**Product:** a six-axis manipulator arm with a gripper, for the deck of a remotely operated vehicle

**Who needs it and why**
- A young company sells remote inspection and handling. Its operators must turn valves, move objects and place tools where people shouldn't go.
- The first arms go straight to pilot users. Drawings will change afterwards, so little money may be tied up in tooling.

**What it must do**
- Carry 10 kg in the gripper at full reach.
- Reach at least 1.4 m from shoulder joint to finger tips.
- Swing at 10°/s or more; turn at least 270° at the base.
- Turn forearm and hand endlessly.
- Turn a 10 kg load whose centre lies 60 mm off the hand's axis.
- Open the gripper 90 mm, grip with 250 N at any opening, and close within 6 s.
- Hold arm, load and grip when power fails.

**Where it works**
- Outdoors: rain, splashes and grit; side slopes up to 30°.
- Under full load it moves up to 20 % of the time.

**What it fits**
- Bay 300 mm wide, with the arm pointing along the vehicle.
- Four M8 deck threads, 98 mm along the vehicle and 238 mm across.
- 42 V, 670 W and an RS-485 pair from the operator's controller, through one keyed M16 connector.
- Mass up to 55 kg.

**Service**
- Gripper exchanged on the vehicle within 15 minutes, with hand tools.

**Volume and cost**
- 20 arms a year; build cost aim €25,000 each.

**Maker**
- A general engineering firm with machining and assembly. Its suppliers cover moulding, casting, sheet metal, printing, composites, gears, grinding, coatings and electronics.

**Design reasoning**

## What 10 kg at full reach asks

With the arm level, the load's centre lies 667 + 674 + 215 = 1,556 mm from the shoulder. That is 10 × 9.81 × 1.556 = 153 N·m. I estimate that the arm's own weight doubles it, to about 311 N·m. At the elbow the load gives 87 N·m, and about 134 with the links. At the wrist pitch it gives 21, and about 24 with the hand. On a 30° side slope the azimuth must hold 311 × sin 30° = 156 N·m.

## Decisions

**1. Worm drives, with the motors along the links.** A gear motor on the shoulder's own axis would stand 177 mm out from a turret 75 mm deep on that side. That is 252 mm from the middle, where the bay allows 150. A worm turns the motor through a right angle, so it lies inside the arm tube. The azimuth's motor lies along the vehicle for the same reason. The worm's 4.8° lead angle makes it all but self-locking, and a brake on the motor makes sure.

**2. One large box twice, one small box once.** Azimuth and shoulder share housing, worm set and motor size, which serves the cost aim. A third large box at the elbow would simplify stock, but its worm and wheel alone weigh 0.56 kg more, 667 mm out. The elbow gets a smaller set and keeps the same motor, worm bearings, end cap and motor plate.

**3. Carbon tubes in bonded aluminium sockets.** The upper tube is 74 × 3.5 mm. At 450 N·m its bending stress is 450,000 / 13,050 = 34 MPa. Aluminium tubes of these sizes would be cheaper but 0.8 kg heavier, taking about 5 N·m from the shoulder's reserve. The forearm tube swells to 88 mm to house the wrist drives. Flanged sockets let either link come off without cutting the bond.

**4. A short hand.** A 100 mm planetary motor like the pitch drive's would have the torque. Set in line with the hand, from the pitch axis on, it would put the load 253 mm out. That takes 24.8 N·m of the pitch drive's 30 before the hand's own weight, which leaves little for moving. I therefore build the wrist roll inside the block: a frameless motor, a brake and a strain wave set round a hollow shaft. The gripper's face then lies only 62 mm from the pitch axis.

**5. A screw-driven parallel gripper.** A Tr 8 × 1.5 screw moves a bronze crosshead, which turns two bell cranks. Its lead angle is 3.8°, so friction above 0.066 holds the grip without power. At 3,000 N on the screw, and before friction in the linkage, each finger grips with 1,500 × 16 / 58 = 414 N shut, and 310 N wide open as the levers swing away from square. Needle thrust bearings keep this force off the motor.

## Joint by joint

| Axis | Needed | Drive gives | Bearings and structure |
|---|---|---|---|
| Azimuth | 156 N·m | 360 rated; 450 peak, of which the wheel's flanks bear 408 | 450 N·m of tilt puts about 8 kN on each taper roller bearing, whose static rating is several times that; foot dowels 450 / 0.126 = 3.6 kN each, 71 MPa; turntable dowels 450 / 0.043 = 10.5 kN each, 208 MPa |
| Shoulder | 311 N·m | 27 × 40 × 0.35 = 378 from rest; 360 rated | two 32008 bearings; hexagon ends about 50 MPa with the peak shared, more round the cable's hole |
| Elbow | 134 N·m | 180 rated, limited by the wheel; 240 peak, of which its flanks bear 204 | two 32006 bearings; hexagon ends about 52 MPa, likewise |
| Forearm roll | 24 N·m | 30 rated, 45 peak | crossed roller bearing 80 × 96; 10 mm hexagon 238 MPa at peak |
| Wrist pitch | 24 N·m | 8 × 4 × 0.95 = 30 | two 6807 bearings; gear dowels 121 MPa at 38 N·m |
| Wrist roll | 5.9 N·m | 0.11 × 101 × 0.75 = 8.3, less 0.4 seal drag; the set is rated 7.8 | crossed roller bearing 50 × 61, rated 3.2 kN, sees about 0.7 kN from the load |

The large motors run at 88 rpm, so the shoulder turns at 88 × 6 / 40 = 13°/s.

## Getting cable past six joints

The bus crosses the azimuth through a slip ring in the hollow base shaft. In the shoulder and elbow boxes it makes loose turns inside a cup, which take up the limited range. Slip rings serve both endless rolls and the pitch. One cable runs outside: the azimuth motor's, to a socket on the foot plate. In the near cheek and the near fork arm the bus lies in pockets on their inner faces, shielded from knocks but not sealed in. There are no hoses.

Seven boards sit in the foot, on the two arm motors and in the forearm, so only supply and data run from the base to the forearm. The controller shares 16 A among the drives.

## Keeping water and grit out

The worm boxes' covers have O-rings and lip seals. Silicone seals close the cable ducts. The azimuth's upper seal lies flush with its cover, so water can't stand at the lip. A skirt on the forearm's bearing nut covers its seal.

## Making 20 a year

Metal pieces are cut from bar, plate or sheet. Castings would need patterns, and their bearing seats would still be machined.

- **Milled:** foot plate, housings, fork bridge, stop plate, gear case and cable covers in 6061; turntable, cheeks, fork arms, yoke, gripper body and links in 7075; fingers in 304; crosshead in bronze. Pocket corners are rounded for the cutter.
- **Turned, then milled or drilled:** covers, coil guards, end caps, motor plates, encoder shield, tube sockets, collar, drive carrier and forearm bearing nut in 6061; foot, wrist block, trunnions, brake plate, motor shield and wrist roll nut in 7075; axle caps, rotor shaft, crosshead pins and wrist roll hub and output in 303.
- **Wheel shafts:** 42CrMo4, turned, milled and ground, with hard nickel on the seal lands. The roll shaft is of the same steel, blackened.
- **Laser cut:** bay lid, type plates and bent board trays in 5052; bearing clamp in 304.
- **Cut rubber:** lid gasket and finger pads.
- **Bought:** motors, worm sets, bevel gears, strain wave set, lead screw, bearings, seals, encoders, slip rings, connectors, carbon tubes and, to our layout, the FR4 circuit boards.

## Assembly and service

1. Build each worm box on the bench. Shims behind both cones set the bearings and centre the wheel on its worm.
2. Fit the azimuth box to the foot plate on two dowels, close the electronics bay, and bolt the plate to the deck.
3. Add the turntable, far cheek, shoulder box and near cheek. Join the bus at its plug between the cheeks.
4. Bolt on the bonded upper tube, then the elbow box, fork arms and bridge.
5. Build the wrist as a cartridge, wired in the open. Slide it into the forearm tube, plug in the bus and bolt the forearm on.
6. Screw on the finished gripper with four M3 screws from the front. Its electrical plug mates as it seats.

## Check against the brief

- **10 kg at full reach:** met by calculation, 311 of 360 N·m at the shoulder; to be tested.
- **Reach 1.4 m:** met, 1,592 mm with the jaws wide open, where it is shortest.
- **10°/s and 270°:** met, 13°/s and 300°.
- **Endless rolls:** met, with slip rings and no end stops in either.
- **Load 60 mm off axis:** met, 5.9 of 7.8 N·m.
- **Gripper:** 102 mm met; at least 310 N before friction in slots and pins. At a coefficient of 0.15 the slots alone leave 310 × (1 − 0.15 × 12.5 / 10) = 252 N wide open, so 250 N isn't shown. The motor must finish the grip above 3,000 N, within its 4,500 N peak; to be tested. The crosshead's 12.5 mm at 2.5 mm/s takes 5 s.
- **Holding without power:** six brakes and the screw; to be tested.
- **Rain and grit:** to be tested.
- **30° slope:** met, 156 of 360 N·m.
- **20 % duty:** to be tested. The enclosed motors shed heat through their flanges, and I expect 25 % at rated torque.
- **Width 300 mm:** met, 260 mm at the foot plate.
- **Deck threads, M16 connector and RS-485:** met, four 9 mm holes at 98 × 238 mm and one keyed M16 socket with signal contacts.
- **42 V, 670 W:** met only because the controller shares the current; the three large motors can't all run at full power together.
- **55 kg:** not shown, as 47 kg is only a budget. The pieces' masses must be added up; to be weighed.
- **Gripper exchange in 15 minutes:** to be tested.
- **Little tooling:** met except for the forearm tube's mandrel, which a change of its swell would scrap.
- **€25,000:** not costed; suppliers' quotes must settle it before release. Shared boxes, stock metal and bought gears serve it.

These weak spots remain:

- The worm wheels' flanks run near their limit, an estimated 620 of 660 MPa at rated torque. Peak torque takes them past it, to about 620 × √(450 / 360) = 693 MPa at the shoulder and 620 × √(240 / 180) = 716 MPa at the elbow, so this stays open. The boards' peaks must come down to 360 × (660 / 620)² = 408 N·m and 180 × (660 / 620)² = 204 N·m, or the wheels must grow; a full DIN 3996 rating must first confirm the 620.
- The bevel teeth see about 1,500 MPa by estimate, all that case-hardened steel bears for long. An ISO 10300 rating over this axis's few turns must clear them, or the pair needs a wider face.
- Backlash of 0.06 mm at the shoulder wheel becomes 0.06 / 50.2 × 1,600 = 1.9 mm at the finger tips. An operator can correct that by eye; blind positioning can't.
- The controller ends the elbow's range. About a degree beyond its end at 30° past straight, cap and bridge touch. At 14.5°/s that takes 0.07 s, so the limit must move in by the stopping angle, or a buffer be added.

design.py (build123d, millimetres) builds the pieces and their assembly, and ends with product, the parts list, where each made piece names the folder of its shop programs. Its other words: bodies: what moves as one, the first standing still; joins: how the copies of a body hold; joints: a tree, each at 0 in the pose drawn; loops: pins that close a linkage; couples: gears, screws, belts and cables; cables: drawn only; order: each copy with the way it comes from, and how far; show: about six seconds of the product at work; stands: false if it is held, hung or bolted down; mounted: what a wall, door or bench holds; part_of: the larger machine; yearly: how many are made in a year; spec: the ratings, loads, sizes and flows of such a product; drives: what moves each axis; tools: tool points with their payload; tolerances: datums, sizes and fits that matter, by piece. Part 1 of 5:

FILE: design.py
import functools
from math import acos, asin, atan, atan2, ceil, cos, degrees, hypot, pi, radians, sin, tan
from types import SimpleNamespace

from build123d import *


# ---------------------------------------------------------------- skeleton and pose
DECK_BOLT, DECK_WASHER = 30, 1.6  # ISO 4017 M8 on ISO 7089 washers, into the vehicle's deck
BASE_HEIGHT = 73  # deck to the middle of the azimuth box
SHOULDER_HEIGHT = 302
UPPER_LENGTH = 667
FORE_LENGTH = 674
FORE_OFFSET = 46  # the forearm's axis passes above the elbow
UPPER_ANGLE = 60.6
FORE_ANGLE = -41.2
HAND_ANGLE = 5
JAW_OPENING = 102  # 4 inch, between the pads
JAW_POSE = 71

# ---------------------------------------------------------------- metric screws
PITCH = {2: 0.4, 2.5: 0.45, 3: 0.5, 4: 0.7, 5: 0.8, 6: 1, 8: 1.25}
CLEAR = {2: 2.4, 2.5: 2.9, 3: 3.4, 4: 4.5, 5: 5.5, 6: 6.6, 8: 9}
CAP_HEAD = {2: (3.8, 1.5), 2.5: (4.5, 2), 3: (5.5, 2.5), 4: (7, 3), 5: (8.5, 4), 6: (10, 5), 8: (13, 6)}  # ISO 4762: head, key
BUTTON_HEAD = {3: (5.7, 1.65, 2), 5: (9.5, 2.75, 3), 8: (14, 4.4, 5)}  # ISO 7380: head, height, key
HEX_HEAD = {8: (13, 5.3)}  # ISO 4017: across flats, height
SUNK = 2.24  # ISO 10642: head over thread
PIN_LEAD = {3: 0.5, 4: 0.63, 5: 0.8, 8: 1.6}  # ISO 8734: length of the 15 degree lead
PLAY, COVER_PLAY, BOX_PLAY, SEAT_PLAY = 0.04, 0.12, 0.06, 0.03  # off a spigot, off a wrist cover's, off a worm box cover's, and off one that centres a rotor
LEAD = 0.5  # lead-in chamfer
DOWEL_FIT = 0.02  # reamed so much under where a pin is pressed in, and over where a part slips onto it
DOWEL_SLOT, DOWEL_PLACE = 0.3, 0.02  # how far a gear's dowel holes are drawn out, and the zone for the axis of a foot dowel's hole
GRIP_FIT, CUP_FIT, RING_FIT, BOND = 0.03, 0.06, 0.03, 0.06  # interference under a cone, round a cup and at a thin ring; play of a bonded ring
GUARD_FIT, ROTOR_FIT = 0.1, 0.005  # interference round a coil guard's thin wall, and k5 under a miniature bearing

# ---------------------------------------------------------------- worm boxes: the large one serves azimuth and shoulder, the small one the elbow
LARGE = SimpleNamespace(
    centres=65, drum=74, channel=58, motor_end=74, cap_end=74, pad=96, cover=70, cover_circle=63, cover_screw=5, axle_cap=36,
    module=2.5, teeth=40, face=24, thread=56, room=54,  # worm set 40:1
    bearing=(40, 68, 19, 14.5), seal=52, hub=43, hub_face=28, collar=47,  # taper roller bearing 32008
    hexagon=30, hexagon_fit=0.02, cap_thread=20,  # before plating; the cheeks are pressed onto their hexagons
    flange=78, web=8, wheel_circle=31, wheel_screw=6, wheel_dowel=8, dowel_long=20, shim=50, ring=68, reader_circle=38.5,
    bus=5, window=11, coil=18,  # the bus cable, and the window through which it leaves the shaft for its coil
)
SMALL = SimpleNamespace(
    centres=50, drum=59, channel=44, motor_end=66, cap_end=59, pad=60, cover=50, cover_circle=44, cover_screw=4, axle_cap=29,
    module=2, teeth=36, face=20, thread=44, room=39.5,  # worm set 36:1
    bearing=(30, 55, 17, 13), seal=42, hub=35.5, hub_face=30, collar=36,  # taper roller bearing 32006
    hexagon=24, hexagon_fit=-0.06, cap_thread=16,  # the fork's arms slip on and are clamped
    flange=56, web=8, wheel_circle=23.5, wheel_screw=5, wheel_dowel=5, dowel_long=16, shim=42, ring=54, reader_circle=31.5,
    bus=3.5, window=10, coil=18.5,
)
KING = SimpleNamespace(**{**vars(LARGE), "bearing": (60, 85, 17, 14), "seal": 72, "hub": 49, "collar": 68, "shim": 75})  # the azimuth box's upper side, with taper roller bearing 32912
BOX_HALF = 49
BARREL_R, BARREL_FLAT, PAD_FLAT, PAD_RUNOUT = 52, 49, 43, 10.5
CHANNEL_WIDE, CHANNEL_END, CHANNEL_CHAMFER = 48, 30, 2
CHANNEL_CUTTER, CHAMFER_CUTTER = 44, 20  # the channel round the drum and its chamfers run out with their cutters
FLANGE_CIRCLE, FLANGE_TAP = 45, 13.5  # eight M6 on every tube flange
COVER_SEAT, COVER_FACE, COVER_BOSS, BOSS_R = 45, 51, 54.5, 44
COVER_SPIGOT, CUP_BACK, CAGE_ROOM, CUP_SHOULDER, SEAL_WIDE, SEAL_LIP = 39, 44.5, 4, 3.5, 5, 2
FLANGE_DOWEL, FLANGE_DOWEL_AT, FLANGE_DOWEL_IN, COVER_DOWEL, COVER_DOWEL_IN = 5, 45, 6, 3, 4.5  # they clock the tube flanges and the covers that carry an encoder; a cover's stands in line with the worm's centre distance, and holds it
O_CORD, O_GROOVE, O_DEEP, O_AT = 2, 2.6, 1.5, 42.2
WORM_BEARING = (20, 47, 15.25, 12)  # taper roller bearing 30204
WORM_SEAT = WORM_BEARING[1] - 0.04
WORM_COLLAR, WORM_COLLAR_WIDE, WORM_SHORT = 26, 5, 3
BACKLASH, TIP_ROOM, WHEEL_ROOM = 0.06, 0.2, 0.6  # of a matched set; under the worm's tip, in modules; round the wheel
CAP_THICK, PLUG_THREAD, PLATE_THICK = 10, 10, 8
CAP_SPIGOT, CAP_BORE, REGISTER, REGISTER_HIGH = 8, 41, 76, 2
DUCT, DUCT_SIDE, DUCT_IN = 7, 24, 18  # cable ducts beside the worm
CABLE_LEVEL, GUARD_AT, GUARD_THICK, GUARD_NOTCH = 61, 13, 1.5, 22  # where the bus cable enters a wheel shaft; the cup round its coil
LAND_AT, LAND_UNDER, NICKEL = 46, 0.08, 0.025  # a seal's land is ground under the cone's bore, which then passes over its hard electroless nickel
GROMMET_LONG, SQUEEZE, THIN, LEAD_SLEEVE, LEAD_SLEEVE_LONG = 4, 0.15, 1.5, 3.5, 9  # silicone seals round the cables and the thin encoder leads
SHAFT_SHIM, WORM_SHIM, WORM_SHIM_RING = 1, 0.5, (37, 46.8)  # DIN 988 shim packs set the taper roller bearings; one on each side of a wheel centres it on its worm
WHEEL_SEAT, WHEEL_FLANGE, READER_THICK, RING_THICK, READER_SPREAD, AIR_GAP = 1, 8.5, 8, 6, 20, 0.5
BREATHER_THREAD, BREATHER_AT = 12, 1
LABEL, LABEL_HOLES = (80, 50, 1), (72, 42)  # both large boxes carry a type plate
STOP_THICK, STOP_BLOCK, STOP_HIGH, STOP_SIDE, STOP_BACK, STOP_CHAMFER, STOP_PLINTH = 5, (16, 19), 17, 17, 9.5, 3, (68, 25, 2)

# ---------------------------------------------------------------- gear motors, size 52
MOTOR_D, MOTOR_LONG, ROLL_MOTOR_LONG, GEARHEAD_LONG, MOTOR_RING, MOTOR_COLLAR = 52, 177, 150, 96, 6, (68, 10)
MOTOR_PILOT, MOTOR_CIRCLE, MOTOR_SHANK, MOTOR_SHAFT_LONG = 22, 16, 15, 30
SPLINES, SPLINE_MINOR, SPLINE_MAJOR, SPLINE_WIDE, SPLINE_PLAY, SPLINE_SOCKET = 6, 11, 14, 3, 0.02, 23  # ISO 14 splines 6 x 11 x 14
SPLINE_UNDER = 0.05  # off the width of a shaft's splines: d10, the sliding fit of ISO 14
MOTOR_REAR_HOLES = [(-12, -4), (12, -4)]

# ---------------------------------------------------------------- foot and turret
FOOT_PLATE, FOOT_CORNER, DECK_HOLES = (152, 260, 16), 14, (98, 238)
FOOT_R, FOOT_SUNK, FOOT_BOLTS, FOOT_BOLT_SEAT, FOOT_RECESS, FOOT_O_RING, FOOT_LEAD_AT = 74, 1, 88, 9, 112, 140, (47, 235)
FOOT_DOWEL, FOOT_DOWEL_LONG, FOOT_DOWEL_IN, FOOT_DOWEL_ROOM = 8, 30, 9, 0.04  # two pass through the foot and take the azimuth's torque from its housing to the plate
BAY = [(-33, -72), (33, -72), (33, 96), (-64, 96), (-64, 54), (-33, 54)]  # electronics bay under the foot
BAY_DEEP, BAY_WINDOW, BAY_CORNER = 11, (66, 128, 20), 8.5
LID, LID_AT, GASKET, GASKET_SQUEEZED = (136, 186, 3), (-4, 12), 1, 0.8
LID_SCREWS = [(LID_AT[0] + x, LID_AT[1] + y) for way in (1, -1) for x, y in ((0, way * 88.5), *[(way * 63.5, 54 * k - 81) for k in range(4)])]
SUPPLY_AT, SUPPLY_THREAD, MOTOR_SOCKET_AT, MOTOR_SOCKET_THREAD = (-53, 85), 16, (-55, 64), 12
TABLE_R, TABLE_THICK = 85, 20
TABLE_POCKET, TABLE_POCKET_AT, TABLE_POCKET_DEEP, GROOVE, TABLE_GROOVE_FROM, TABLE_GROOVE_DEEP, TABLE_DUCT_AT = 40, 56, 14, 10, 36, 15, 7.5
TABLE_PILOT, TABLE_CIRCLE, TABLE_SUNK, TABLE_TAP, TABLE_DOWEL_IN, KING_BORE, KING_FLANGE = 2, 21.5, 4, 18, 12, 25, 20  # six M8 and two dowels in the base shaft's end
BUS_RING, BUS_RING_ARM, BUS_RING_SCREWS, BUS_RING_BOSS, BUS_ROTOR, DRIVE_BUSH = (22, 50), (78, 12, 1.5), 34, 7, (8, 14), (7.8, 26.8, 8)  # the bus's slip ring in the base shaft
CHEEK_IN, CHEEK_THICK, CHEEK_R, CHEEK_HALF, CHEEK_BEVEL, CHEEK_KNEE = 55, 20, 40, 63, 14, 96
CHEEK_DOWEL, FORK_DOWEL = 8, 5
CHEEK_SCREWS, CHEEK_DOWELS, CHEEK_RIM, CHEEK_POCKET, CHEEK_BOSS = 63, 94, 14, 12, 32
COUPLING, COUPLING_THREAD, COUPLING_AT, SADDLE, SADDLE_AT, SADDLE_SCREWS = (15, 30), (12, 8), 168, (36, 10, 2, 1), 178, 26  # the bus's plug and socket in the near cheek's pocket, above the deck
HEX_DEEP, AXLE_CAP_THICK, AXLE_CAP_THREAD = 17, 3.5, 6.5
SPANNER_HOLE, SPANNER_DEEP = 3.2, 4

# ---------------------------------------------------------------- tubes, sockets and elbow fork
TUBE_D, TUBE_SWELL, SWELL_FROM, SWELL_TO = 74, 88, 343, 400
TUBE_BORE, SWELL_BORE, GLUE, TUBE_SEAT = 67, 82, 0.1, 10
SOCKET_LONG, SOCKET_FLANGE, SOCKET_ROOT, SOCKET_TIP, FLUTE = 78, 8, 47, 38.8, 12.5
TUBE_SCREW, TUBE_SCREW_AT, TUBE_SCREW_LONG, DOG = 5, 30, 10, (3.5, 2.5)  # a set screw clocks each socket to its tube while the glue sets
SPOT_FACE, SPOT_FACE_AT = 11, 42.8  # round the set screw
FORK_R, FORK_CRANK, FORK_END, FORK_CHAMFER, FORK_END_CHAMFER, FORK_KNEE = 41, 30, 122, 12, 5, 20
FORK_SCREW_AT, FORK_SCREWS, FORK_DOWELS, FORK_RIM, FORK_POCKET, FORK_POCKET_END = 111, 52, 26, 10, 10.5, 96
SLIT, PINCH_AT, PINCH_HIGH, PINCH_SEAT, PINCH_TAP = 1.5, 20, 9, 13, 19
BRIDGE_BACK, BRIDGE_FRONT, BRIDGE_TOP_HALF = 101, 127, 40
BRIDGE_RELIEFS = [(96, -36, 5, 4.5), (84, -19, 21, 9.7), (62, -14, 8, 11.2), (53, -60, 30, 11.7), (50, -14, 19, 17)]  # width, from, to and depth of the steps that the elbow's cap swings into
BRIDGE_RECESS, BRIDGE_SEAL_AT, BRIDGE_DUCT_AT, BRIDGE_DUCT_END, BRIDGE_MOUTH, BRIDGE_MOUTH_DEEP, RELIEF_CORNER = 6.5, 45, 117.5, 31.5, 9, 12.5, 6.25

# ---------------------------------------------------------------- wrist, measured along the forearm from the pitch axis
COLLAR_BACK, COLLAR_R, TUBE_END, COLLAR_SCREW, COLLAR_SCREW_AT = -122, 47.5, -106, 3, -114.5
COLLAR_FRONT, COLLAR_FLARE = TUBE_END - 0.3, (3.2, 0.8)  # the flare's height, and the land at its rim
NUT_R, NUT_FRONT, SKIRT_R, SKIRT_FRONT, NUT_SEAM = 52.5, -85, 51.5, -72, (50.5, 2)
HOOK_HOLE, HOOK_DEEP, HOOK_AT = 4, 2.5, -91  # for a DIN 1810 B hook spanner
ROLL_BEARING, ROLL_BEARING_AT, NUT_THREAD = (80, 96, 8), -96, 99  # crossed roller bearing
ROLL_SEAL, ROLL_SEAL_AT, CARRIER_O_AT = (85, 95, 5), -86, -109.8  # the nut's lip seal runs on the yoke; an O-ring seals the carrier in the tube
CARRIER_BORE, CARRIER_BACK, CARRIER_FLOOR, HARNESS_AT = 75, -262, 6, 30
SLIP_POST, SLIP_POST_AT, SLIP_LONG, SLIP_D, SLIP_BORE = 35, 31, 38, 54, 12
ROLL_HUB, ROLL_HEX, SPLINE_RELIEF = 22, 10, (7.3, 4)
CLAMP_R, CLAMP_THICK, CLAMP_CIRCLE, YOKE_POCKET_R = 42.5, 3, 34.5, 29
YOKE_R, YOKE_BACK, YOKE_FLOOR, YOKE_GAP, YOKE_SIDE, YOKE_PAD, YOKE_STEP, YOKE_DRUM, YOKE_NECK = 49, -80.5, -46, 30, 42, 48, -38.5, 40, 30
YOKE_BORE, YOKE_WINDOW, YOKE_DUCT, YOKE_DUCT_AT = 67, (-61.5, -47.5), 12, -22
HAND_LEAD_AT, THIN_LEAD_AT = 1.5, -2.4  # side by side in the yoke's duct
PITCH_OFFSET, PITCH_MOTOR_AT, PITCH_MOTOR, PITCH_SHAFT_LONG = 21.5, -76, (31, 100), 19
PITCH_MOTOR_SCREWS = [(13 * cos(radians(a)), 13 * sin(radians(a))) for a in (90, 150, 210, 270)]
NEEDLE_SEAT, NEEDLES_AT = 15.97, (-58, -72)  # R6 seat of two drawn cup needle bearings HK1210
NEEDLE_BEARING_BORE = 12  # shaft diameter, inside the needles
NEEDLE_BEARING_OD = 16  # outside diameter, once pressed in
NEEDLE_BEARING_L = 10  # width
NEEDLE_BEARING_NEEDLE = 1.5  # needle diameter
NEEDLE_BEARING_N = 22  # needles
NEEDLE_BEARING_WALL = 0.5  # cup wall
BEVEL_MODULE, PINION_TEETH, BEVEL_TEETH, BEVEL_FACE, BEVEL_SHIFT = 1.25, 13, 52, 8, 0.35
PITCH_BEARING, PITCH_BEARING_AT = (35, 47, 7), 36  # ball bearing 6807
PITCH_SHIM, PITCH_SHIM_D = 0.3, 38  # a shim pack on each side sets the bevel pair's backlash and the bearings' play
PITCH_DOWEL, PITCH_DOWEL_LONG, PITCH_DOWEL_IN = 4, 16, 8
TRUNNION_AT, TRUNNION_SPIGOT, TRUNNION_CIRCLE, PITCH_RING = 34, 16, 12.5, (12, 27)  # a capsule slip ring lies in the near trunnion
HUB_SEAL, CASE_BACK, CASE_SEAL_AT, CASE_BOSS, CASE_FLOOR, CASE_CORNER, YOKE_CORNER = (35, 42, 4), 23.5, 24.3, (23, 28.5), 26.3, 6, 5.25  # gear case and encoder shield
HOOD_BORE, HOOD_WALL, HOOD_END, HOOD_FOOT_BORE, HOOD_FOOT_DEEP = 21, 2, -23.5, 32.5, 3.5  # over the pinion and the pitch motor's screws
WRIST_COVER_THICK, WRIST_DISC_R, WRIST_COVER_CIRCLE = 3, 31, 36.7
WRIST_SPIGOT_AT, WRIST_READER_AT, WRIST_READER_SPREAD, WRIST_READER_THICK = 39, 30, 13, 7.5
STRIP, STRIP_ENDS, STRIP_SCREWS, STRIP_CHAMFER = (16, 7), (-71, 13), (-66.5, 7.5), 1.5
STRIP_CHANNEL = (8, 4.7)
BLOCK_HALF, BLOCK_REAR_R, BLOCK_STEP, BLOCK_R, BLOCK_COLLAR, OUTPUT_BACK = 23, 20, 13.5, 28, 40.5, 57

# ---------------------------------------------------------------- wrist roll drive, measured along the hand from the pitch axis
WAVE = SimpleNamespace(d=50, wide=6, circle=22, pitch=35.6, cup=18.5, wall=0.4, boss=(23, 3), bore=11, boss_circle=8.5, hub=(14.6, 4), ratio=100)  # strain wave cup set, size 14
STATOR = SimpleNamespace(d=40, stack=9, bore=25.5, winding=(28, 37, 3.6), board=2.5, board_from=-50, board_to=100)  # frameless motor 40 x 9
ROTOR, ROTOR_BEARING, ROTOR_SHOULDER, ROTOR_END, ROTOR_FLAT, ROTOR_BORE = (17, 24.7, 12), (8, 12, 3.5), 9, 7, 0.5, 4  # on two ball bearings MR128
BRAKE, BRAKE_AT, BRAKE_DISC, BRAKE_DISC_AT, BRAKE_SCREW_AT, BRAKE_TAP, BRAKE_BOSS = (30, 14), -1, (22, 2), 9, (13, 115), 4.8, 16
WINDING_ROOM, WINDING_ROOM_AT, WINDING_ROOM_END, STATOR_AT, ROTOR_AT, ROTOR_BEARINGS_AT = 39, 15, 34.8, 21.6, 19.6, (14.5, 32.2)
MOTOR_SHIELD, MOTOR_SHIELD_AT, MOTOR_SHIELD_HOLES, MOTOR_SHIELD_BOSS = (41, 51, 2.5), 34, (20, 41), 24
MOTOR_DUCT, MOTOR_DUCT_AT, READER_LEAD_AT, READER_GROOVE, HUB_ROOM, HUB_ROOM_AT = 3.5, 17.7, 23.2, 8.5, 57.6, 43
HAND_BEARING, HAND_BEARING_AT, HAND_SEAL, HAND_THREAD, HAND_HOOK = (50, 61, 5), 47.5, (54, 59, 3), (62, 0.75), (2.5, 1.5)  # slim crossed roller bearing
HAND_SHIM = 0.3  # a shim pack under the output's skirt is picked to nip the bearing's inner ring by 0.01 to 0.03 as the circular spline seats
HUB_BORE, HUB_SHOULDER, HAND_RING, HAND_READER_SPREAD = 37.4, (53, 2), (38, 50, 1.5), 16
OUTPUT_FLOOR, OUTPUT_HOLES, OUTPUT_DOWEL, OUTPUT_DOWEL_AT, PALM_O_CORD, PALM_O_RECESS, PALM_O_LEAD = 3, (21, 56), 3, 30, 1, (54.6, 1.6), (20, 0.7)  # the recess's lead-in: angle and length
CAPSULE, WIRE_TUBE, HAND_PLUG, HAND_PLUG_NOSE, HAND_SOCKET_AT = (8, 16.5), (2.9, 3.5), 10, 7, 58.5

# ---------------------------------------------------------------- gripper, measured along the hand from the pitch axis
PALM_BACK, PALM_WALL, PALM_BARREL_END, PALM_FRONT = 62, 102, 108, 128
PALM_HALF, PALM_HIGH, PALM_R, PALM_SLOT, PALM_GAP, PALM_NOTCH = 50, 27.5, 33, 16, 17, (80, 36)
JAW_MOTOR, JAW_MOTOR_FACE, JAW_MOTOR_HOLES, JAW_SHAFT = (53, 32), 97.5, (43, 17), (8, 6.5)
THRUST, THRUST_WASHER, SCREW_FLANGE, SCREW_SEAL, PALM_BOSS = (15, 28, 2), 1, 2.5, (12, 16, 3), (34, 109.5)  # needle thrust bearings AXK1528 on washers AS1528
THRUST_SHIM = 0.5  # a shim pack behind the front washer is picked to leave the lead screw 0.02 to 0.06 of end play
INNER_PIVOT, OUTER_PIVOT, LINK_LONG, LINK_EYE, PIN = (119, 25), (116, 42), 60, 6.5, 6
LINK_THICK, OUTER_THICK, TONGUE = 6, 9.6, 9.8
LEAD_SCREW, SCREW_LEAD, SCREW_END = 8, 1.5, 148  # DIN 103 Tr 8 x 1.5
CROSSHEAD, CROSS_NOSE, SLIDE, LEVER, LEVER_ANGLE, LEVER_EYE = (-9, 10.5, 18.5), (16, 6.5), 7, 16, 15, 5.5  # the crosshead's back, front and half width; the levers stand square to the screw with the jaws shut
RUN = 0.05  # play of a link on its pin
FINGER_FACE, FINGER_LONG, FINGER_HEEL, FINGER_HIGH, FINGER_TIP, FINGER_ROOT, FINGER_RIB, FINGER_TAPER = 8, 84, -24, 15, 10, 9, 3, 52
FINGER_SLOT = [(8, 5), (-5, 2.5)]  # end and floor of its two steps
PAD_FROM, PAD_TO, PAD_THICK, PAD_PROUD, PAD_SLOT = 24, 80, 3, 1.5, 5
PIN_HEAD = (9, 1.5)
TOOTH_FIRST, TOOTH_PITCH, TOOTH_DEEP, TEETH, VEE_FROM, VEE_DEEP = -17.5, 7, 2.5, 6, 30, 3

# ---------------------------------------------------------------- servo boards
BOARD, BOARD_HOLES, BOARD_SPACER = (90, 46, 1.6), (56, 34), 10
BUS_IN, BUS_OUT, BRANCH_OUT, WRIST_IN, WRIST_OUT, MOTOR_AT, SENSOR_AT = 15.6, 1.3, -14.3, 9, -9, -5, 13.4  # the plugs' places across the board's ends
PLUG_PEG_AT, PLUG_PEG, PLUG_PEGS = 40.3, 3, {4: (-2.35, 2.35), 5: (-3.85, 3.85), 6: (0,)}  # pegs of the Micro-Fit 3.0 headers, by their ways
SERVO_PLUGS, WRIST_PLUGS = [(1, BUS_IN, 6), (1, BUS_OUT, 6), (1, BRANCH_OUT, 4), (-1, MOTOR_AT, 5)], [(1, WRIST_IN, 4), (1, WRIST_OUT, 4), (-1, MOTOR_AT, 5)]  # end, place, ways
TRAY_LONG, TRAY_WIDE, TRAY_HIGH, TRAY_THICK, TRAY_DROP, TRAY_BOARD_AT, TRAY_POST, LID_POST, POST_HOLE, TRAY_BEND = 104, 42, 30, 3, 24, 69, 6, 6, 4.2, 4

UP = (Align.CENTER, Align.CENTER, Align.MIN)
DOWN = (Align.CENTER, Align.CENTER, Align.MAX)
CUT = Mode.SUBTRACT


# ================================================================ features
def polar(r, angle):
    return r * cos(radians(angle)), r * sin(radians(angle))


def ring_of(r, count=8, first=22.5):
    return [polar(r, first + 360 * k / count) for k in range(count)]


def corners(a, b):
    return [(i * a / 2, j * b / 2) for i in (-1, 1) for j in (-1, 1)]


def level(z, way=1):
    """A plane at height z that looks up, or down for way = -1; points on it keep their x."""
    return Plane((0, 0, z), x_dir=(1, 0, 0), z_dir=(0, 0, way))


def side_x(x):
    """A plane across X that looks away from the origin; its first axis is Y."""
    return Plane((x, 0, 0), x_dir=(0, 1, 0), z_dir=(1 if x > 0 else -1, 0, 0))


def chamfered(profile):
    """The corners of a profile; a third number breaks that corner by so much."""
    points = []
    for before, corner, after in zip(profile[-1:] + profile, profile, profile[1:] + profile[:1]):
        if len(corner) == 2:
            points.append(corner)
            continue
        for other in (before, after):
            share = corner[2] / hypot(other[0] - corner[0], other[1] - corner[1])
            points.append((corner[0] + (other[0] - corner[0]) * share, corner[1] + (other[1] - corner[1]) * share))
    return points


def turned(profile, mode=Mode.ADD):
    """Revolves a profile of (radius, height) about Z."""
    with BuildSketch(Plane.XZ) as section:
        Polygon(*chamfered(profile), align=None)
    revolve(section.sketch, Axis.Z, mode=mode)


def holes(plane, points, d, depth, lead=0):
    with Locations(plane), Locations(*points):
        Cylinder(d / 2, depth, align=DOWN, mode=CUT)
        if lead:
            Cone(d / 2 - lead, d / 2 + lead, 2 * lead, align=DOWN, mode=CUT)


def tapped(plane, points, d, depth):
    """Blind threads, drilled two pitches deeper."""
    holes(plane, points, d, depth)
    holes(plane, points, d - PITCH[d], depth + 2 * PITCH[d])


def dowel_slots(plane, places, d, depth):
    """A gear is centred by its spigot, and its dowels only drive: their holes are close across the radius and drawn out along it."""
    with BuildSketch(plane) as slots:
        for x, y in places:
            with Locations((x, y)):
                SlotCenterToCenter(DOWEL_SLOT, d + DOWEL_FIT, rotation=degrees(atan2(y, x)))
    extrude(slots.sketch, -depth, mode=CUT)


def counterbored(plane, points, d, depth, head, sunk):
    holes(plane, points, CLEAR[d], depth)
    holes(plane, points, head, sunk)


def countersunk(plane, points, d, depth):
    holes(plane, points, CLEAR[d], depth)
    with Locations(plane.offset(LEAD)), Locations(*points):
        Cone(CLEAR[d] / 2, SUNK * d / 2 + LEAD, (SUNK * d - CLEAR[d]) / 2 + LEAD, align=DOWN, mode=CUT)


def tangent_point(r, x, y, way):
    """Where a line from (x, y) touches the circle r about the origin, ahead of it (way = 1) or behind."""
    return polar(r, degrees(atan2(y, x) + way * acos(r / hypot(x, y))))


def near(vertices, *points):
    return [min(vertices, key=lambda v: hypot(v.X - x, v.Y - y)) for x, y in points]


def flange_outline():
    with BuildSketch() as outline:
        Circle(BARREL_R)
        Rectangle(2 * BARREL_FLAT, 2 * BARREL_FLAT, mode=Mode.INTERSECT)
    return outline.sketch


def flange_flats():
    Box(2 * BARREL_FLAT, 2 * BARREL_FLAT, 4 * SOCKET_LONG, mode=Mode.INTERSECT)


def hexagon(across, plane, depth, mode=CUT, turn=0):
    with BuildSketch(plane) as section:
        RegularPolygon(across / 2, 6, major_radius=False, rotation=turn)
    extrude(section.sketch, depth, mode=mode)


def splines(bottom, top, mode):
    """A splined shaft, or with CUT its socket; one spline stands at +X."""
    play = SPLINE_PLAY if mode == CUT else 0
    with BuildSketch(level(bottom)) as section:
        Circle((SPLINE_MINOR + play) / 2)
        with PolarLocations(0, SPLINES):
            Rectangle(SPLINE_MAJOR / 2 + 5 * play, SPLINE_WIDE + (play or -SPLINE_UNDER), align=(Align.MIN, Align.CENTER))
        if not play:
            Circle(SPLINE_MAJOR / 2, mode=Mode.INTERSECT)
    extrude(section.sketch, top - bottom, mode=mode)


def involute_half(r, teeth, module, shift, backlash, pressure):
    """Half the angle that a tooth takes up at radius r."""
    pitch_r = teeth * module / 2
    base_r = pitch_r * cos(pressure)
    roll = acos(min(1, base_r / r))
    return (module * (pi / 2 + 2 * shift * tan(pressure)) - backlash) / (2 * pitch_r) + tan(pressure) - pressure - tan(roll) + roll


# ================================================================ worm boxes: Z is the joint's axis, the worm lies along X at +Y, its motor at +X
def worm_set(box):
    """Pitch radii, lead angle and lead. Under 5 degrees of lead angle the worm all but locks itself; a brake makes sure."""
    angle = asin(box.module / (2 * box.centres - box.module * box.teeth))
    wheel_r = box.module * box.teeth / cos(angle) / 2
    return SimpleNamespace(angle=round(degrees(angle), 1), wheel_r=wheel_r, worm_r=round(box.centres - wheel_r, 2), lead=round(2 * pi * wheel_r / box.teeth, 3))


FLANGE_PIN, FOOT_DOWELS = polar(FLANGE_CIRCLE, FLANGE_DOWEL_AT), ring_of(LARGE.cover_circle, 2, 0)


def encoder_side(box):
    """The elbow's housing is turned over on its link."""
    return -1 if box is LARGE else 1


def chamfer_path(box):
    """Radius and height at which the cutter of the channel's chamfers runs."""
    return box.drum - CHANNEL_CHAMFER - 1 + CHAMFER_CUTTER / 2, CHANNEL_WIDE / 2 - 1


def housing(box):
    length, middle = box.motor_end + box.cap_end, (box.motor_end - box.cap_end) / 2
    with BuildPart() as part:
        with BuildSketch():
            Circle(box.drum)
            foot = [tangent_point(box.drum, box.motor_end, 0, -1)] if box.motor_end > box.drum else []
            Polygon((-box.cap_end, 0), *foot, (box.motor_end, 0), (box.motor_end, box.centres), (-box.cap_end, box.centres), align=None)
        extrude(amount=BOX_HALF, both=True)
        with BuildSketch(Plane.YZ.offset(-box.cap_end)):  # the worm's barrel
            with Locations((box.centres, 0)):
                add(flange_outline())
        extrude(amount=length)
        with BuildSketch():  # flat for the type plate
            with Locations((middle, box.centres + PAD_FLAT + 2 * PAD_RUNOUT)):
                RectangleRounded(box.pad + 2 * PAD_RUNOUT, 4 * PAD_RUNOUT, PAD_RUNOUT)
        extrude(amount=BOX_HALF, both=True, mode=CUT)
        with BuildSketch():  # channel round the drum
            SlotArc(Edge.make_circle(box.channel + CHANNEL_CUTTER / 2, start_angle=180 + CHANNEL_END, end_angle=360 - CHANNEL_END), CHANNEL_CUTTER)
        extrude(amount=CHANNEL_WIDE / 2, both=True, mode=CUT)
        for way in (1, -1):
            with BuildSketch(level(way * chamfer_path(box)[1])):
                SlotArc(Edge.make_circle(chamfer_path(box)[0], start_angle=180 + CHANNEL_END, end_angle=360 - CHANNEL_END), CHAMFER_CUTTER)
            extrude(amount=CHANNEL_CHAMFER + 2, dir=(0, 0, way), taper=45, mode=CUT)
        for way in (1, -1):  # wheel room and cover seats
            holes(level(way * BOX_HALF, way), [(0, 0)], 2 * box.cover + 0.6, BOX_HALF - COVER_SEAT)
            holes(level(way * COVER_SEAT, way), [(0, 0)], 2 * box.room, COVER_SEAT, lead=1)
            tapped(level(way * COVER_SEAT, way), ring_of(box.cover_circle), box.cover_screw, 11.5)
        for x in (box.motor_end, -box.cap_end):  # worm bore and flange threads
            holes(side_x(x), [(box.centres, 0)], WORM_SEAT, abs(x), lead=LEAD)
            tapped(side_x(x), [(box.centres + a, b) for a, b in ring_of(FLANGE_CIRCLE)], 6, FLANGE_TAP)
        holes(side_x(box.motor_end), [(box.centres - DUCT_IN, z) for z in (-DUCT_SIDE, DUCT_SIDE)], DUCT, box.motor_end)
        holes(side_x(box.motor_end), [(box.centres + FLANGE_PIN[1], -FLANGE_PIN[0])], FLANGE_DOWEL + DOWEL_FIT, FLANGE_DOWEL_IN + 1)
        holes(level(encoder_side(box) * COVER_SEAT, encoder_side(box)), [(0, box.cover_circle)], COVER_DOWEL - DOWEL_FIT, COVER_DOWEL_IN + 1.5)
        if box is LARGE:
            holes(level(-COVER_SEAT, -1), FOOT_DOWELS, FOOT_DOWEL + FOOT_DOWEL_ROOM, FOOT_DOWEL_IN + 1)
            holes(side_x(box.motor_end), [(BREATHER_AT, 0)], BREATHER_THREAD, box.motor_end - box.room + 2)
            tapped(Plane.XZ.offset(-box.centres - PAD_FLAT).reverse(), corners(*LABEL_HOLES), 3, 6)
    return part.part


def make_large_housing():
    return housing(LARGE)


def make_small_housing():
    return housing(SMALL)


def reader_screws(box):
    return [polar(box.reader_circle, 180 + a) for a in (-READER_SPREAD, READER_SPREAD)]


SEAL_AT, FLUSH_SEAL_AT = CUP_BACK + CAGE_ROOM, COVER_BOSS - SEAL_WIDE


def cover_profile(box, outside):
    """A side cover from the lip that its seal is pressed against, past the room for the bearing's cage to the flange, then along its own outside.
    The azimuth's upper seal goes in from outside and lies flush, so that no water stands on it."""
    cup, seal, spigot = (box.bearing[1] - CUP_FIT) / 2, box.seal / 2, box.room - BOX_PLAY / 2
    if box is KING:
        seat = [(seal, COVER_BOSS, 0.3), (seal, FLUSH_SEAL_AT), (seal - SEAL_LIP, FLUSH_SEAL_AT), (seal - SEAL_LIP, SEAL_AT)]
    else:
        seat = [(seal - SEAL_LIP, COVER_BOSS), (seal - SEAL_LIP, SEAL_AT + SEAL_WIDE), (seal, SEAL_AT + SEAL_WIDE), (seal, SEAL_AT, LEAD)]
    return [
        *seat, (cup - CUP_SHOULDER, SEAL_AT), (cup - CUP_SHOULDER, CUP_BACK), (cup, CUP_BACK),
        (cup, box.hub_face, LEAD), (box.hub, box.hub_face, LEAD), (box.hub, COVER_SPIGOT), (spigot, COVER_SPIGOT, LEAD), (spigot, O_AT - O_GROOVE / 2), (box.room - O_DEEP, O_AT - O_GROOVE / 2),
        (box.room - O_DEEP, O_AT + O_GROOVE / 2), (spigot, O_AT + O_GROOVE / 2), (spigot, COVER_SEAT), (box.cover, COVER_SEAT, LEAD), *outside,
    ]


FOOT_FACE, FOOT_STEP = BASE_HEIGHT - FOOT_PLATE[2] + FOOT_SUNK, BOX_HALF + 0.5
SMALL_COVER_SUNK, FOOT_SCREW_SUNK = 4.5, FOOT_FACE - COVER_FACE
LARGE_COVER, BASE_COVER = (cover_profile(box, [(box.cover, COVER_FACE, 1), (BOSS_R, COVER_FACE), (BOSS_R, COVER_BOSS, 1)]) for box in (LARGE, KING))
SMALL_COVER = cover_profile(SMALL, [(SMALL.cover, COVER_BOSS, 1)])
FOOT = cover_profile(LARGE, [(LARGE.cover, FOOT_STEP), (FOOT_R, FOOT_STEP, LEAD), (FOOT_R, FOOT_FACE, LEAD), (FOOT_RECESS / 2, FOOT_FACE, LEAD), (FOOT_RECESS / 2, COVER_BOSS)])
FOOT_LEAD, BUS_RING_HOLES = polar(*FOOT_LEAD_AT), ring_of(BUS_RING_SCREWS, 2, 0)


def reader_seat(box):
    tapped(level(box.hub_face, -1), reader_screws(box), 2.5, 5)


def encoder_seat(box):
    """Threads for the read head, and the hole of the dowel that clocks it."""
    reader_seat(box)
    holes(level(COVER_SEAT, -1), [(0, -box.cover_circle)], COVER_DOWEL + DOWEL_FIT, COVER_DOWEL_IN - 0.5)


def make_base_cover():
    with BuildPart() as part:
        turned(BASE_COVER)
        holes(level(COVER_FACE), ring_of(KING.cover_circle), CLEAR[5], COVER_FACE - COVER_SEAT)
    return part.part


def make_large_cover():
    with BuildPart() as part:
        turned(LARGE_COVER)
        holes(level(COVER_FACE), ring_of(LARGE.cover_circle), CLEAR[5], COVER_FACE - COVER_SEAT)
        encoder_seat(LARGE)
    return part.part


def make_small_cover():
    with BuildPart() as part:
        turned(SMALL_COVER)
        counterbored(level(COVER_BOSS), ring_of(SMALL.cover_circle), 4, COVER_BOSS - COVER_SEAT, 7.5, SMALL_COVER_SUNK)
        encoder_seat(SMALL)
    return part.part


def make_foot():
    with BuildPart() as part:
        turned(FOOT)
        counterbored(level(FOOT_FACE), ring_of(LARGE.cover_circle), 5, FOOT_FACE - COVER_SEAT, 10.5, FOOT_SCREW_SUNK)
        holes(level(FOOT_FACE), corners(FOOT_BOLTS, FOOT_BOLTS), 8, FOOT_FACE - COVER_SEAT)
        holes(level(COVER_BOSS), [FOOT_LEAD], LEAD_SLEEVE, COVER_BOSS - COVER_SPIGOT)  # the encoder's lead
        tapped(level(COVER_BOSS), BUS_RING_HOLES, 3, 5.5)
        holes(level(FOOT_FACE), FOOT_DOWELS, FOOT_DOWEL - DOWEL_FIT, FOOT_FACE - COVER_SEAT)
        reader_seat(LARGE)
    return part.part


CAP_TAP, END_PLAY = 7.5, 0.3
SHAFT_END, KING_END, KING_FOOT = CHEEK_IN + HEX_DEEP - END_PLAY, CHEEK_IN + TABLE_PILOT, 0.5 - COVER_BOSS
TABLE_SCREWS, TABLE_DOWELS = ring_of(TABLE_CIRCLE, 6, 0), ring_of(TABLE_CIRCLE, 2, 30)


def wheel_dowels(box):
    return ring_of(box.wheel_circle, 2, 90)


def journal_of(box):
    return (box.bearing[0] + GRIP_FIT) / 2


def cone_at(box):
    return CUP_BACK - box.bearing[2]


def land_of(box):
    return (box.bearing[0] - LAND_UNDER) / 2


def seal_land(box, end):
    """From a cone's seat to the end of the land that the seal runs on."""
    start = LAND_AT if end > 0 else -LAND_AT
    return [(journal_of(box), start), (land_of(box), start), (land_of(box), end, LEAD)]


def ring_seat(box):
    return RING_THICK + SHAFT_SHIM - cone_at(box)


def wheel_side(box):
    """A wheel shaft from the shoulder that the encoder's ring, a shim pack and a cone are pressed against to the flange."""
    collar, seat, half = box.collar / 2, box.collar / 2 + WHEEL_SEAT - PLAY / 2, box.web / 2
    return [(journal_of(box), ring_seat(box)), (collar, ring_seat(box), LEAD), (collar, -half), (seat, -half), (seat, half), (box.flange / 2, half, LEAD)]


def shim_shoulder(box):
    return [(box.collar / 2, cone_at(box) - SHAFT_SHIM, LEAD), (journal_of(box), cone_at(box) - SHAFT_SHIM)]


def shaft_profile(box):
    neck, flange = box.hexagon * 0.56, box.web / 2 + WHEEL_FLANGE
    end = [*seal_land(box, CHEEK_IN), (neck, CHEEK_IN), (neck, SHAFT_END, round(neck - box.hexagon / 2 + 0.7, 1)), (box.cap_thread / 2 - 0.5, SHAFT_END)]  # the lead-in goes past the flats
    return [*[(p[0], -p[1], *p[2:]) for p in end[::-1]], *wheel_side(box), (box.flange / 2, flange, LEAD), (box.collar / 2, flange), *shim_shoulder(box), *end]


BASE_SHAFT = [
    (KING_BORE / 2, KING_FOOT, 1.5), *seal_land(LARGE, KING_FOOT)[::-1], *wheel_side(LARGE), (KING.flange / 2, KING_FLANGE, LEAD), (KING.collar / 2, KING_FLANGE), *shim_shoulder(KING),
    *seal_land(KING, KING_END), (KING_BORE / 2, KING_END, 1),
]


def make_base_shaft():
    """The turntable is spigoted, dowelled and screwed to its wide upper end; the bus's slip ring lies in its bore."""
    with BuildPart() as part:
        turned(BASE_SHAFT)
        tapped(level(LARGE.web / 2, -1), ring_of(LARGE.wheel_circle), LARGE.wheel_screw, WHEEL_FLANGE + 1)
        holes(level(LARGE.web / 2, -1), wheel_dowels(LARGE), LARGE.wheel_dowel - DOWEL_FIT, WHEEL_FLANGE + 1)
        tapped(level(KING_END), TABLE_SCREWS, 8, TABLE_TAP)
        holes(level(KING_END), TABLE_DOWELS, CHEEK_DOWEL - DOWEL_FIT, TABLE_DOWEL_IN + 1)
    return part.part


def shaft(box):
    """Hollow wheel shaft. Its hexagon ends sit in the turret's cheeks or the fork's arms. The bus cable passes a grommet in one of them and leaves beside the wheel."""
    with BuildPart() as part:
        turned(shaft_profile(box))
        for way in (1, -1):
            with BuildSketch(level(way * CHEEK_IN, way)):
                Circle(box.bearing[0])
                RegularPolygon((box.hexagon + box.hexagon_fit) / 2, 6, major_radius=False, rotation=30, mode=CUT)
            extrude(amount=HEX_DEEP, mode=CUT)
            holes(level(way * SHAFT_END, way), [(0, 0)], box.cap_thread, CAP_TAP)
        holes(level(box.web / 2 + WHEEL_FLANGE), ring_of(box.wheel_circle), box.wheel_screw, WHEEL_FLANGE)
        holes(level(box.web / 2 + WHEEL_FLANGE), wheel_dowels(box), box.wheel_dowel - DOWEL_FIT, WHEEL_FLANGE)
        holes(side_x(box.collar / 2), [(0, CABLE_LEVEL)], DUCT, box.collar / 2)
        holes(side_x(box.collar / 2), [(0, box.coil)], box.window, box.collar / 2)
    return part.part


def make_shoulder_shaft():
    return shaft(LARGE)


def make_elbow_shaft():
    return shaft(SMALL)


def tooth_gap(box, z):
    """What a hob of the worm's own shape sweeps out of the wheel at height z: points (x, y) along the two flanks of the gap at +Y."""
    mesh = worm_set(box)
    tip, outside = mesh.worm_r + (1 + TIP_ROOM) * box.module, box.room
    reach = (tip**2 - z**2) ** 0.5
    hob = [(box.centres - t, -mesh.lead * atan2(z, t) / 2 / pi, mesh.lead / 4 + BACKLASH / 2 - (hypot(t, z) - mesh.worm_r) * tan(radians(20))) for t in (reach - k / 50 for k in range(400))]

    def flank(r, way):
        rolled = lambda y: (r * r - y * y) ** 0.5 / mesh.wheel_r - acos(y / r)
        return way * max((way * middle + half) / mesh.wheel_r + abs(rolled(y)) for y, middle, half in hob if y <= r)

    radii = [hob[0][0] + 0.01 + (outside - hob[0][0]) * (k / 7) ** 1.5 for k in range(8)]
    return [[polar(r, 90 - degrees(flank(r, way))) for r in radii] for way in (1, -1)]


def wheel(box):
    """Throated wheel, hobbed to its worm: the teeth wrap the thread and touch it along lines. A tooth stands at +X in its middle plane."""
    mesh, half = worm_set(box), box.face / 2
    sections = []
    for z in ((half + 0.1) * k / 4 for k in range(-4, 5)):
        with BuildSketch(level(z)) as section:
            with BuildLine():
                right, left = tooth_gap(box, z)
                Spline(right)
                Spline(left)
                Line(right[0], left[0])
                Line(right[-1], left[-1])
            make_face()
        sections.append(section.sketch.face())
    with BuildPart() as gap:
        loft(sections)
    with BuildPart() as part:
        Cylinder(box.room - WHEEL_ROOM, box.face)
        Torus(box.centres, mesh.worm_r - box.module, mode=CUT)
        with PolarLocations(0, box.teeth, 180 / box.teeth - 90):
            add(gap.part, mode=CUT)
        for way in (1, -1):
            holes(level(way * half, way), [(0, 0)], box.flange + 2, half - box.web / 2, lead=LEAD)
            holes(level(way * box.web / 2, way), [(0, 0)], box.collar + 2 * WHEEL_SEAT, box.web / 2, lead=LEAD)
        holes(level(box.web / 2), ring_of(box.wheel_circle), CLEAR[box.wheel_screw], box.web)
        dowel_slots(level(box.web / 2), wheel_dowels(box), box.wheel_dowel, box.web)
    return part.part


def make_large_wheel():
    return wheel(LARGE)


def make_small_wheel():
    return wheel(SMALL)


def guard_profile(box):
    outer, inner, floor, hole = box.room + GUARD_FIT / 2, box.room - GUARD_THICK, GUARD_AT + GUARD_THICK, box.bearing[1] / 2
    return [(hole, GUARD_AT), (outer, GUARD_AT, GUARD_THICK), (outer, COVER_SPIGOT), (inner, COVER_SPIGOT), (inner, floor, LEAD), (hole, floor, LEAD)]


def coil_guard(box):
    """A cup that lines the wheel room up to the cover and walls the cable's coil off from wheel and worm. It goes in over the cone; a notch at +X lets the cable out to its duct."""
    with BuildPart() as part:
        turned(guard_profile(box))
        with Locations((box.room, 0, DUCT_SIDE - DUCT / 2)):
            Box(box.room, GUARD_NOTCH, COVER_SPIGOT, align=UP, mode=CUT)
    return part.part

def make_large_coil_guard():
    return coil_guard(LARGE)


def make_small_coil_guard():
    return coil_guard(SMALL)


def worm_profile(box):
    journal, collar, tip = (WORM_BEARING[0] + GRIP_FIT) / 2, WORM_COLLAR / 2, worm_set(box).worm_r + box.module
    neck = worm_set(box).worm_r - 1.25 * box.module - 0.2
    ends = []
    for way, end in ((-1, box.cap_end), (1, box.motor_end)):
        cone = end - CAP_SPIGOT - WORM_BEARING[2]
        steps = [(tip, box.thread / 2), (neck, box.thread / 2), (neck, cone - WORM_COLLAR_WIDE), (collar, cone - WORM_COLLAR_WIDE), (collar, cone, LEAD), (journal, cone), (journal, end - WORM_SHORT, 1)]
        ends.append([(p[0], way * p[1], *p[2:]) for p in steps])
    return [(0, WORM_SHORT - box.cap_end), *ends[0][::-1], *ends[1], (0, box.motor_end - WORM_SHORT)]


def worm_groove(box):
    """Root radius and the groove's width there; its flanks stand at 20 degrees."""
    mesh = worm_set(box)
    return mesh.worm_r - 1.25 * box.module, round(mesh.lead / 2 - 2.5 * box.module * tan(radians(20)), 3)


def worm(box):
    """Single right-hand worm along Z, ground all over; its groove passes +X at z = 0. The motor's splined shaft enters the top."""
    mesh, (root, wide) = worm_set(box), worm_groove(box)
    deep, turns = 2.25 * box.module + 0.3, round(box.thread / 2 / mesh.lead) + 1
    flare = wide / 2 + deep * tan(radians(20))
    with BuildPart() as groove:
        with BuildSketch(Plane.XZ):
            Polygon((root, -wide / 2), (root + deep, -flare), (root + deep, flare), (root, wide / 2), align=None)
        sweep(path=Edge.make_helix(mesh.lead, mesh.lead, root), is_frenet=True)
    with BuildPart() as thread:
        Cylinder(mesh.worm_r + box.module, box.thread, rotation=(0, 0, 100))
        for k in range(-turns, turns):
            with Locations((0, 0, k * mesh.lead)):
                add(groove.part, mode=CUT)
    with BuildPart() as part:
        turned([p for p in worm_profile(box) if p[0] < mesh.worm_r])
        splines(box.motor_end - WORM_SHORT - SPLINE_SOCKET, box.motor_end, CUT)
        holes(level(box.motor_end - WORM_SHORT), [(0, 0)], SPLINE_MINOR + 1, 1, lead=1)
        add(thread.part)
    return part.part


def make_large_worm():
    return worm(LARGE)


def make_small_worm():
    return worm(SMALL)


def cup_spigot(length):
    return [(CAP_BORE / 2, 0), (CAP_BORE / 2, -length, LEAD), (WORM_SEAT / 2 - PLAY, -length, LEAD), (WORM_SEAT / 2 - PLAY, 0), (BARREL_R, 0)]


END_CAP = [(0, 0), *cup_spigot(CAP_SPIGOT - WORM_SHIM), (BARREL_R, CAP_THICK, 1), (0, CAP_THICK)]
MOTOR_FACE = PLATE_THICK + REGISTER_HIGH
MOTOR_PLATE = [(MOTOR_PILOT / 2 + 0.01, 0), *cup_spigot(CAP_SPIGOT), (BARREL_R, PLATE_THICK, LEAD), (REGISTER / 2 - PLAY / 2, PLATE_THICK), (REGISTER / 2 - PLAY / 2, MOTOR_FACE, LEAD), (MOTOR_PILOT / 2 + 0.01, MOTOR_FACE, LEAD)]
MOTOR_SCREWS = ring_of(MOTOR_CIRCLE, 4, 45)


def make_end_cap():
    """Takes the worm's thrust; the shims under its spigot set the taper roller bearings."""
    with BuildPart() as part:
        turned(END_CAP)
        flange_flats()
        holes(level(CAP_THICK), ring_of(FLANGE_CIRCLE), CLEAR[6], CAP_THICK)
        holes(level(CAP_THICK), [(0, 0)], PLUG_THREAD, CAP_THICK)  # M10 x 1, grease port
    return part.part


def make_motor_plate():
    with BuildPart() as part:
        turned(MOTOR_PLATE)
        flange_flats()
        holes(level(PLATE_THICK), ring_of(FLANGE_CIRCLE), CLEAR[6], PLATE_THICK)
        holes(level(MOTOR_FACE), MOTOR_SCREWS, CLEAR[4], MOTOR_FACE)
        holes(level(MOTOR_FACE), [(x, -DUCT_IN) for x in (-DUCT_SIDE, DUCT_SIDE)], DUCT, MOTOR_FACE)
        holes(level(PLATE_THICK), [FLANGE_PIN], FLANGE_DOWEL - DOWEL_FIT, PLATE_THICK)
    return part.part


def make_stop_plate():
    """Lies on the elbow's end cap. Its two blocks swing clear of the fork: the controller, not they, ends the range."""
    with BuildPart() as part:
        extrude(flange_outline(), STOP_THICK)
        with BuildSketch(level(STOP_THICK)), Locations((0, STOP_BACK)):
            RectangleRounded(*STOP_PLINTH[:2], 2)
        extrude(amount=STOP_PLINTH[2])
        with Locations(*[(x, STOP_BACK, STOP_THICK) for x in (-STOP_SIDE, STOP_SIDE)]):
            Box(*STOP_BLOCK, STOP_HIGH, align=UP)
        chamfer(part.edges().group_by(Axis.Z)[-1], STOP_CHAMFER)
        holes(level(STOP_THICK), ring_of(FLANGE_CIRCLE), CLEAR[6], STOP_THICK)
        holes(level(STOP_THICK + STOP_PLINTH[2]), [(0, 0)], 16, STOP_THICK + STOP_PLINTH[2])
    return part.part


def axle_cap_profile(box):
    thread, head = box.cap_thread / 2, box.axle_cap / 2
    return [(0, -AXLE_CAP_THREAD), (thread, -AXLE_CAP_THREAD, LEAD), (thread, -1.5), (thread - 0.8, -1.5), (thread - 0.8, 0), (head, 0), (head, AXLE_CAP_THICK, LEAD), (head - 5, AXLE_CAP_THICK), (head - 5, AXLE_CAP_THICK + 1, LEAD), (0, AXLE_CAP_THICK + 1)]


def spanner_holes(box):
    return ring_of(box.cap_thread / 2 - 4, 2, 0)


def axle_cap(box):
    with BuildPart() as part:
        turned(axle_cap_profile(box))
        holes(level(AXLE_CAP_THICK + 1), spanner_holes(box), SPANNER_HOLE, SPANNER_DEEP)
    return part.part


def make_large_axle_cap():
    return axle_cap(LARGE)


def make_small_axle_cap():
    return axle_cap(SMALL)


def make_type_plate():
    with BuildPart() as part:
        with BuildSketch():
            RectangleRounded(*LABEL[:2], 2)
        extrude(amount=LABEL[2])
        holes(level(LABEL[2]), corners(*LABEL_HOLES), CLEAR[3], LABEL[2])
    return part.part


# ================================================================ foot plate and turret
LID_SEAT = LID[2] + GASKET_SQUEEZED


def bay_outline():
    with BuildSketch() as bay:
        Polygon(*BAY, align=None)
        fillet(bay.vertices(), BAY_CORNER)
    return bay.sketch


def make_foot_plate():
    thick = FOOT_PLATE[2]
    with BuildPart() as part:
        with BuildSketch():
            RectangleRounded(*FOOT_PLATE[:2], FOOT_CORNER)
        extrude(amount=thick)
        chamfer(part.edges().group_by(Axis.Z)[-1], 1)
        holes(level(thick), corners(*DECK_HOLES), CLEAR[8], thick)
        holes(level(thick), [(0, 0)], 2 * FOOT_R + 0.2, FOOT_SUNK)
        with BuildSketch(level(thick - FOOT_SUNK)):  # groove of the foot's O-ring
            Circle(FOOT_O_RING / 2 + O_GROOVE)
            Circle(FOOT_O_RING / 2, mode=CUT)
        extrude(amount=-O_DEEP, mode=CUT)
        extrude(bay_outline(), BAY_DEEP, dir=(0, 0, 1), mode=CUT)
        with BuildSketch():
            RectangleRounded(*BAY_WINDOW)
        extrude(amount=thick, mode=CUT)
        with BuildSketch(), Locations(LID_AT):
            RectangleRounded(LID[0] + 0.6, LID[1] + 0.6, BAY_CORNER + 0.3)
        extrude(amount=LID_SEAT, mode=CUT)
        counterbored(level(0, -1), corners(FOOT_BOLTS, FOOT_BOLTS), 8, thick, 15, FOOT_BOLT_SEAT)
        holes(level(thick - FOOT_SUNK), FOOT_DOWELS, FOOT_DOWEL + DOWEL_FIT, FOOT_DOWEL_LONG - FOOT_DOWEL_IN - FOOT_FACE + COVER_SEAT + 0.5)
        tapped(level(LID_SEAT, -1), [(x, -y) for x, y in LID_SCREWS], 3, 7)
        holes(level(thick), [SUPPLY_AT], SUPPLY_THREAD, thick - BAY_DEEP)  # M16 x 1.5
        holes(level(thick), [MOTOR_SOCKET_AT], MOTOR_SOCKET_THREAD, thick - BAY_DEEP)  # M12 x 1
    return part.part


def make_bay_lid():
    with BuildPart() as part:
        with BuildSketch(), Locations(LID_AT):
            RectangleRounded(*LID[:2], BAY_CORNER)
        extrude(amount=LID[2])
        countersunk(level(0, -1), [(x, -y) for x, y in LID_SCREWS], 3, LID[2])
        holes(level(LID[2]), corners(*BOARD_HOLES[::-1]), POST_HOLE, LID[2])
    return part.part


def make_lid_gasket():
    with BuildPart() as part:
        with BuildSketch():
            with Locations(LID_AT):
                RectangleRounded(*LID[:2], BAY_CORNER)
            add(bay_outline(), mode=CUT)
        extrude(amount=GASKET)
        holes(level(GASKET), LID_SCREWS, CLEAR[3], GASKET)
    return part.part


def axle_seat(box, turn=0):
    """Hexagon hole for a wheel shaft, and the recess of its cap."""
    hexagon(box.hexagon, Plane.XY, CHEEK_THICK, turn=turn)
    holes(level(CHEEK_THICK), [(0, 0)], box.axle_cap + 0.4, CHEEK_THICK - HEX_DEEP)


def make_turntable():
    with BuildPart() as part:
        with BuildSketch():
            Circle(TABLE_R)
            Rectangle(2 * TABLE_R + 2, 2 * CHEEK_IN, mode=Mode.INTERSECT)
        extrude(amount=TABLE_THICK)
        holes(level(0, -1), [(0, 0)], KING.bearing[0], TABLE_PILOT, lead=LEAD)
        counterbored(level(TABLE_THICK), TABLE_SCREWS, 8, TABLE_THICK, 14, TABLE_SUNK)
        holes(level(TABLE_PILOT, -1), [(x, -y) for x, y in TABLE_DOWELS], CHEEK_DOWEL + DOWEL_FIT, 9)
        holes(level(0, -1), ring_of(TABLE_POCKET_AT, 2, 0), TABLE_POCKET, TABLE_POCKET_DEEP)
        holes(level(0, -1), [(0, 0)], KING_BORE, TABLE_POCKET_DEEP)  # the bus cable's way from the shaft to the near cheek
        holes(Plane((0, -CHEEK_IN, TABLE_DUCT_AT), z_dir=(0, -1, 0)), [(0, 0)], DUCT, CHEEK_IN)
        with BuildSketch():
            SlotCenterPoint((0, -CHEEK_IN), (0, -TABLE_GROOVE_FROM - GROOVE / 2), GROOVE)
        extrude(amount=TABLE_GROOVE_DEEP, mode=CUT)
        for way in (1, -1):
            edge = Plane((0, way * CHEEK_IN, TABLE_THICK / 2), x_dir=(1, 0, 0), z_dir=(0, way, 0))
            tapped(edge, ring_of(CHEEK_SCREWS / 2, 2, 0), 8, 16)
            holes(edge, ring_of(CHEEK_DOWELS / 2, 2, 0), CHEEK_DOWEL - DOWEL_FIT, 12)
    return part.part


CHEEK_FOOT = BASE_HEIGHT + CHEEK_IN - SHOULDER_HEIGHT
CHEEK_BOLTS = CHEEK_FOOT + TABLE_THICK / 2
SCREW_SUNK = 8.5


def make_cheek():
    """One side of the shoulder fork: the axis is Z, the inner face lies on z = 0."""
    tx, ty = tangent_point(CHEEK_R, CHEEK_HALF, -CHEEK_KNEE, 1)
    with BuildPart() as part:
        with BuildSketch() as outline:
            Circle(CHEEK_R)
            Polygon((-CHEEK_HALF, CHEEK_FOOT), (CHEEK_HALF, CHEEK_FOOT), (CHEEK_HALF, -CHEEK_KNEE), (tx, ty), (-tx, ty), (-CHEEK_HALF, -CHEEK_KNEE), align=None)
        extrude(amount=CHEEK_THICK)
        with BuildSketch(Plane.XZ):  # the bevels follow the turntable's round
            Polygon(*chamfered([(-CHEEK_HALF, 0), (CHEEK_HALF, 0), (CHEEK_HALF, CHEEK_THICK, CHEEK_BEVEL), (-CHEEK_HALF, CHEEK_THICK, CHEEK_BEVEL)]), align=None)
        extrude(amount=-CHEEK_FOOT, both=True, mode=Mode.INTERSECT)
        with BuildSketch() as pocket:
            half, low = CHEEK_HALF - CHEEK_RIM, CHEEK_FOOT + TABLE_THICK + 8
            Polygon((-half, low), (half, low), (half, -CHEEK_KNEE), (tx - CHEEK_RIM, ty), (CHEEK_RIM - tx, ty), (-half, -CHEEK_KNEE), align=None)
            Rectangle(2 * CHEEK_HALF, 2 * CHEEK_BOSS, mode=CUT)
            fillet(pocket.vertices(), BAY_CORNER)
        extrude(amount=CHEEK_POCKET, mode=CUT)
        with BuildSketch():  # cable groove
            SlotCenterPoint((0, CHEEK_BOLTS / 2), (0, CHEEK_BOLTS), GROOVE)
        extrude(amount=FORK_POCKET, mode=CUT)
        tapped(level(CHEEK_POCKET, -1), [(x * SADDLE_SCREWS / 2, SHOULDER_HEIGHT - SADDLE_AT) for x in (-1, 1)], 3, 5.2)
        axle_seat(LARGE)
        counterbored(level(CHEEK_THICK), [(x * CHEEK_SCREWS / 2, CHEEK_BOLTS) for x in (-1, 1)], 8, CHEEK_THICK, 14, SCREW_SUNK)
        holes(level(0, -1), [(x * CHEEK_DOWELS / 2, -CHEEK_BOLTS) for x in (-1, 1)], CHEEK_DOWEL + DOWEL_FIT, 9)
    return part.part
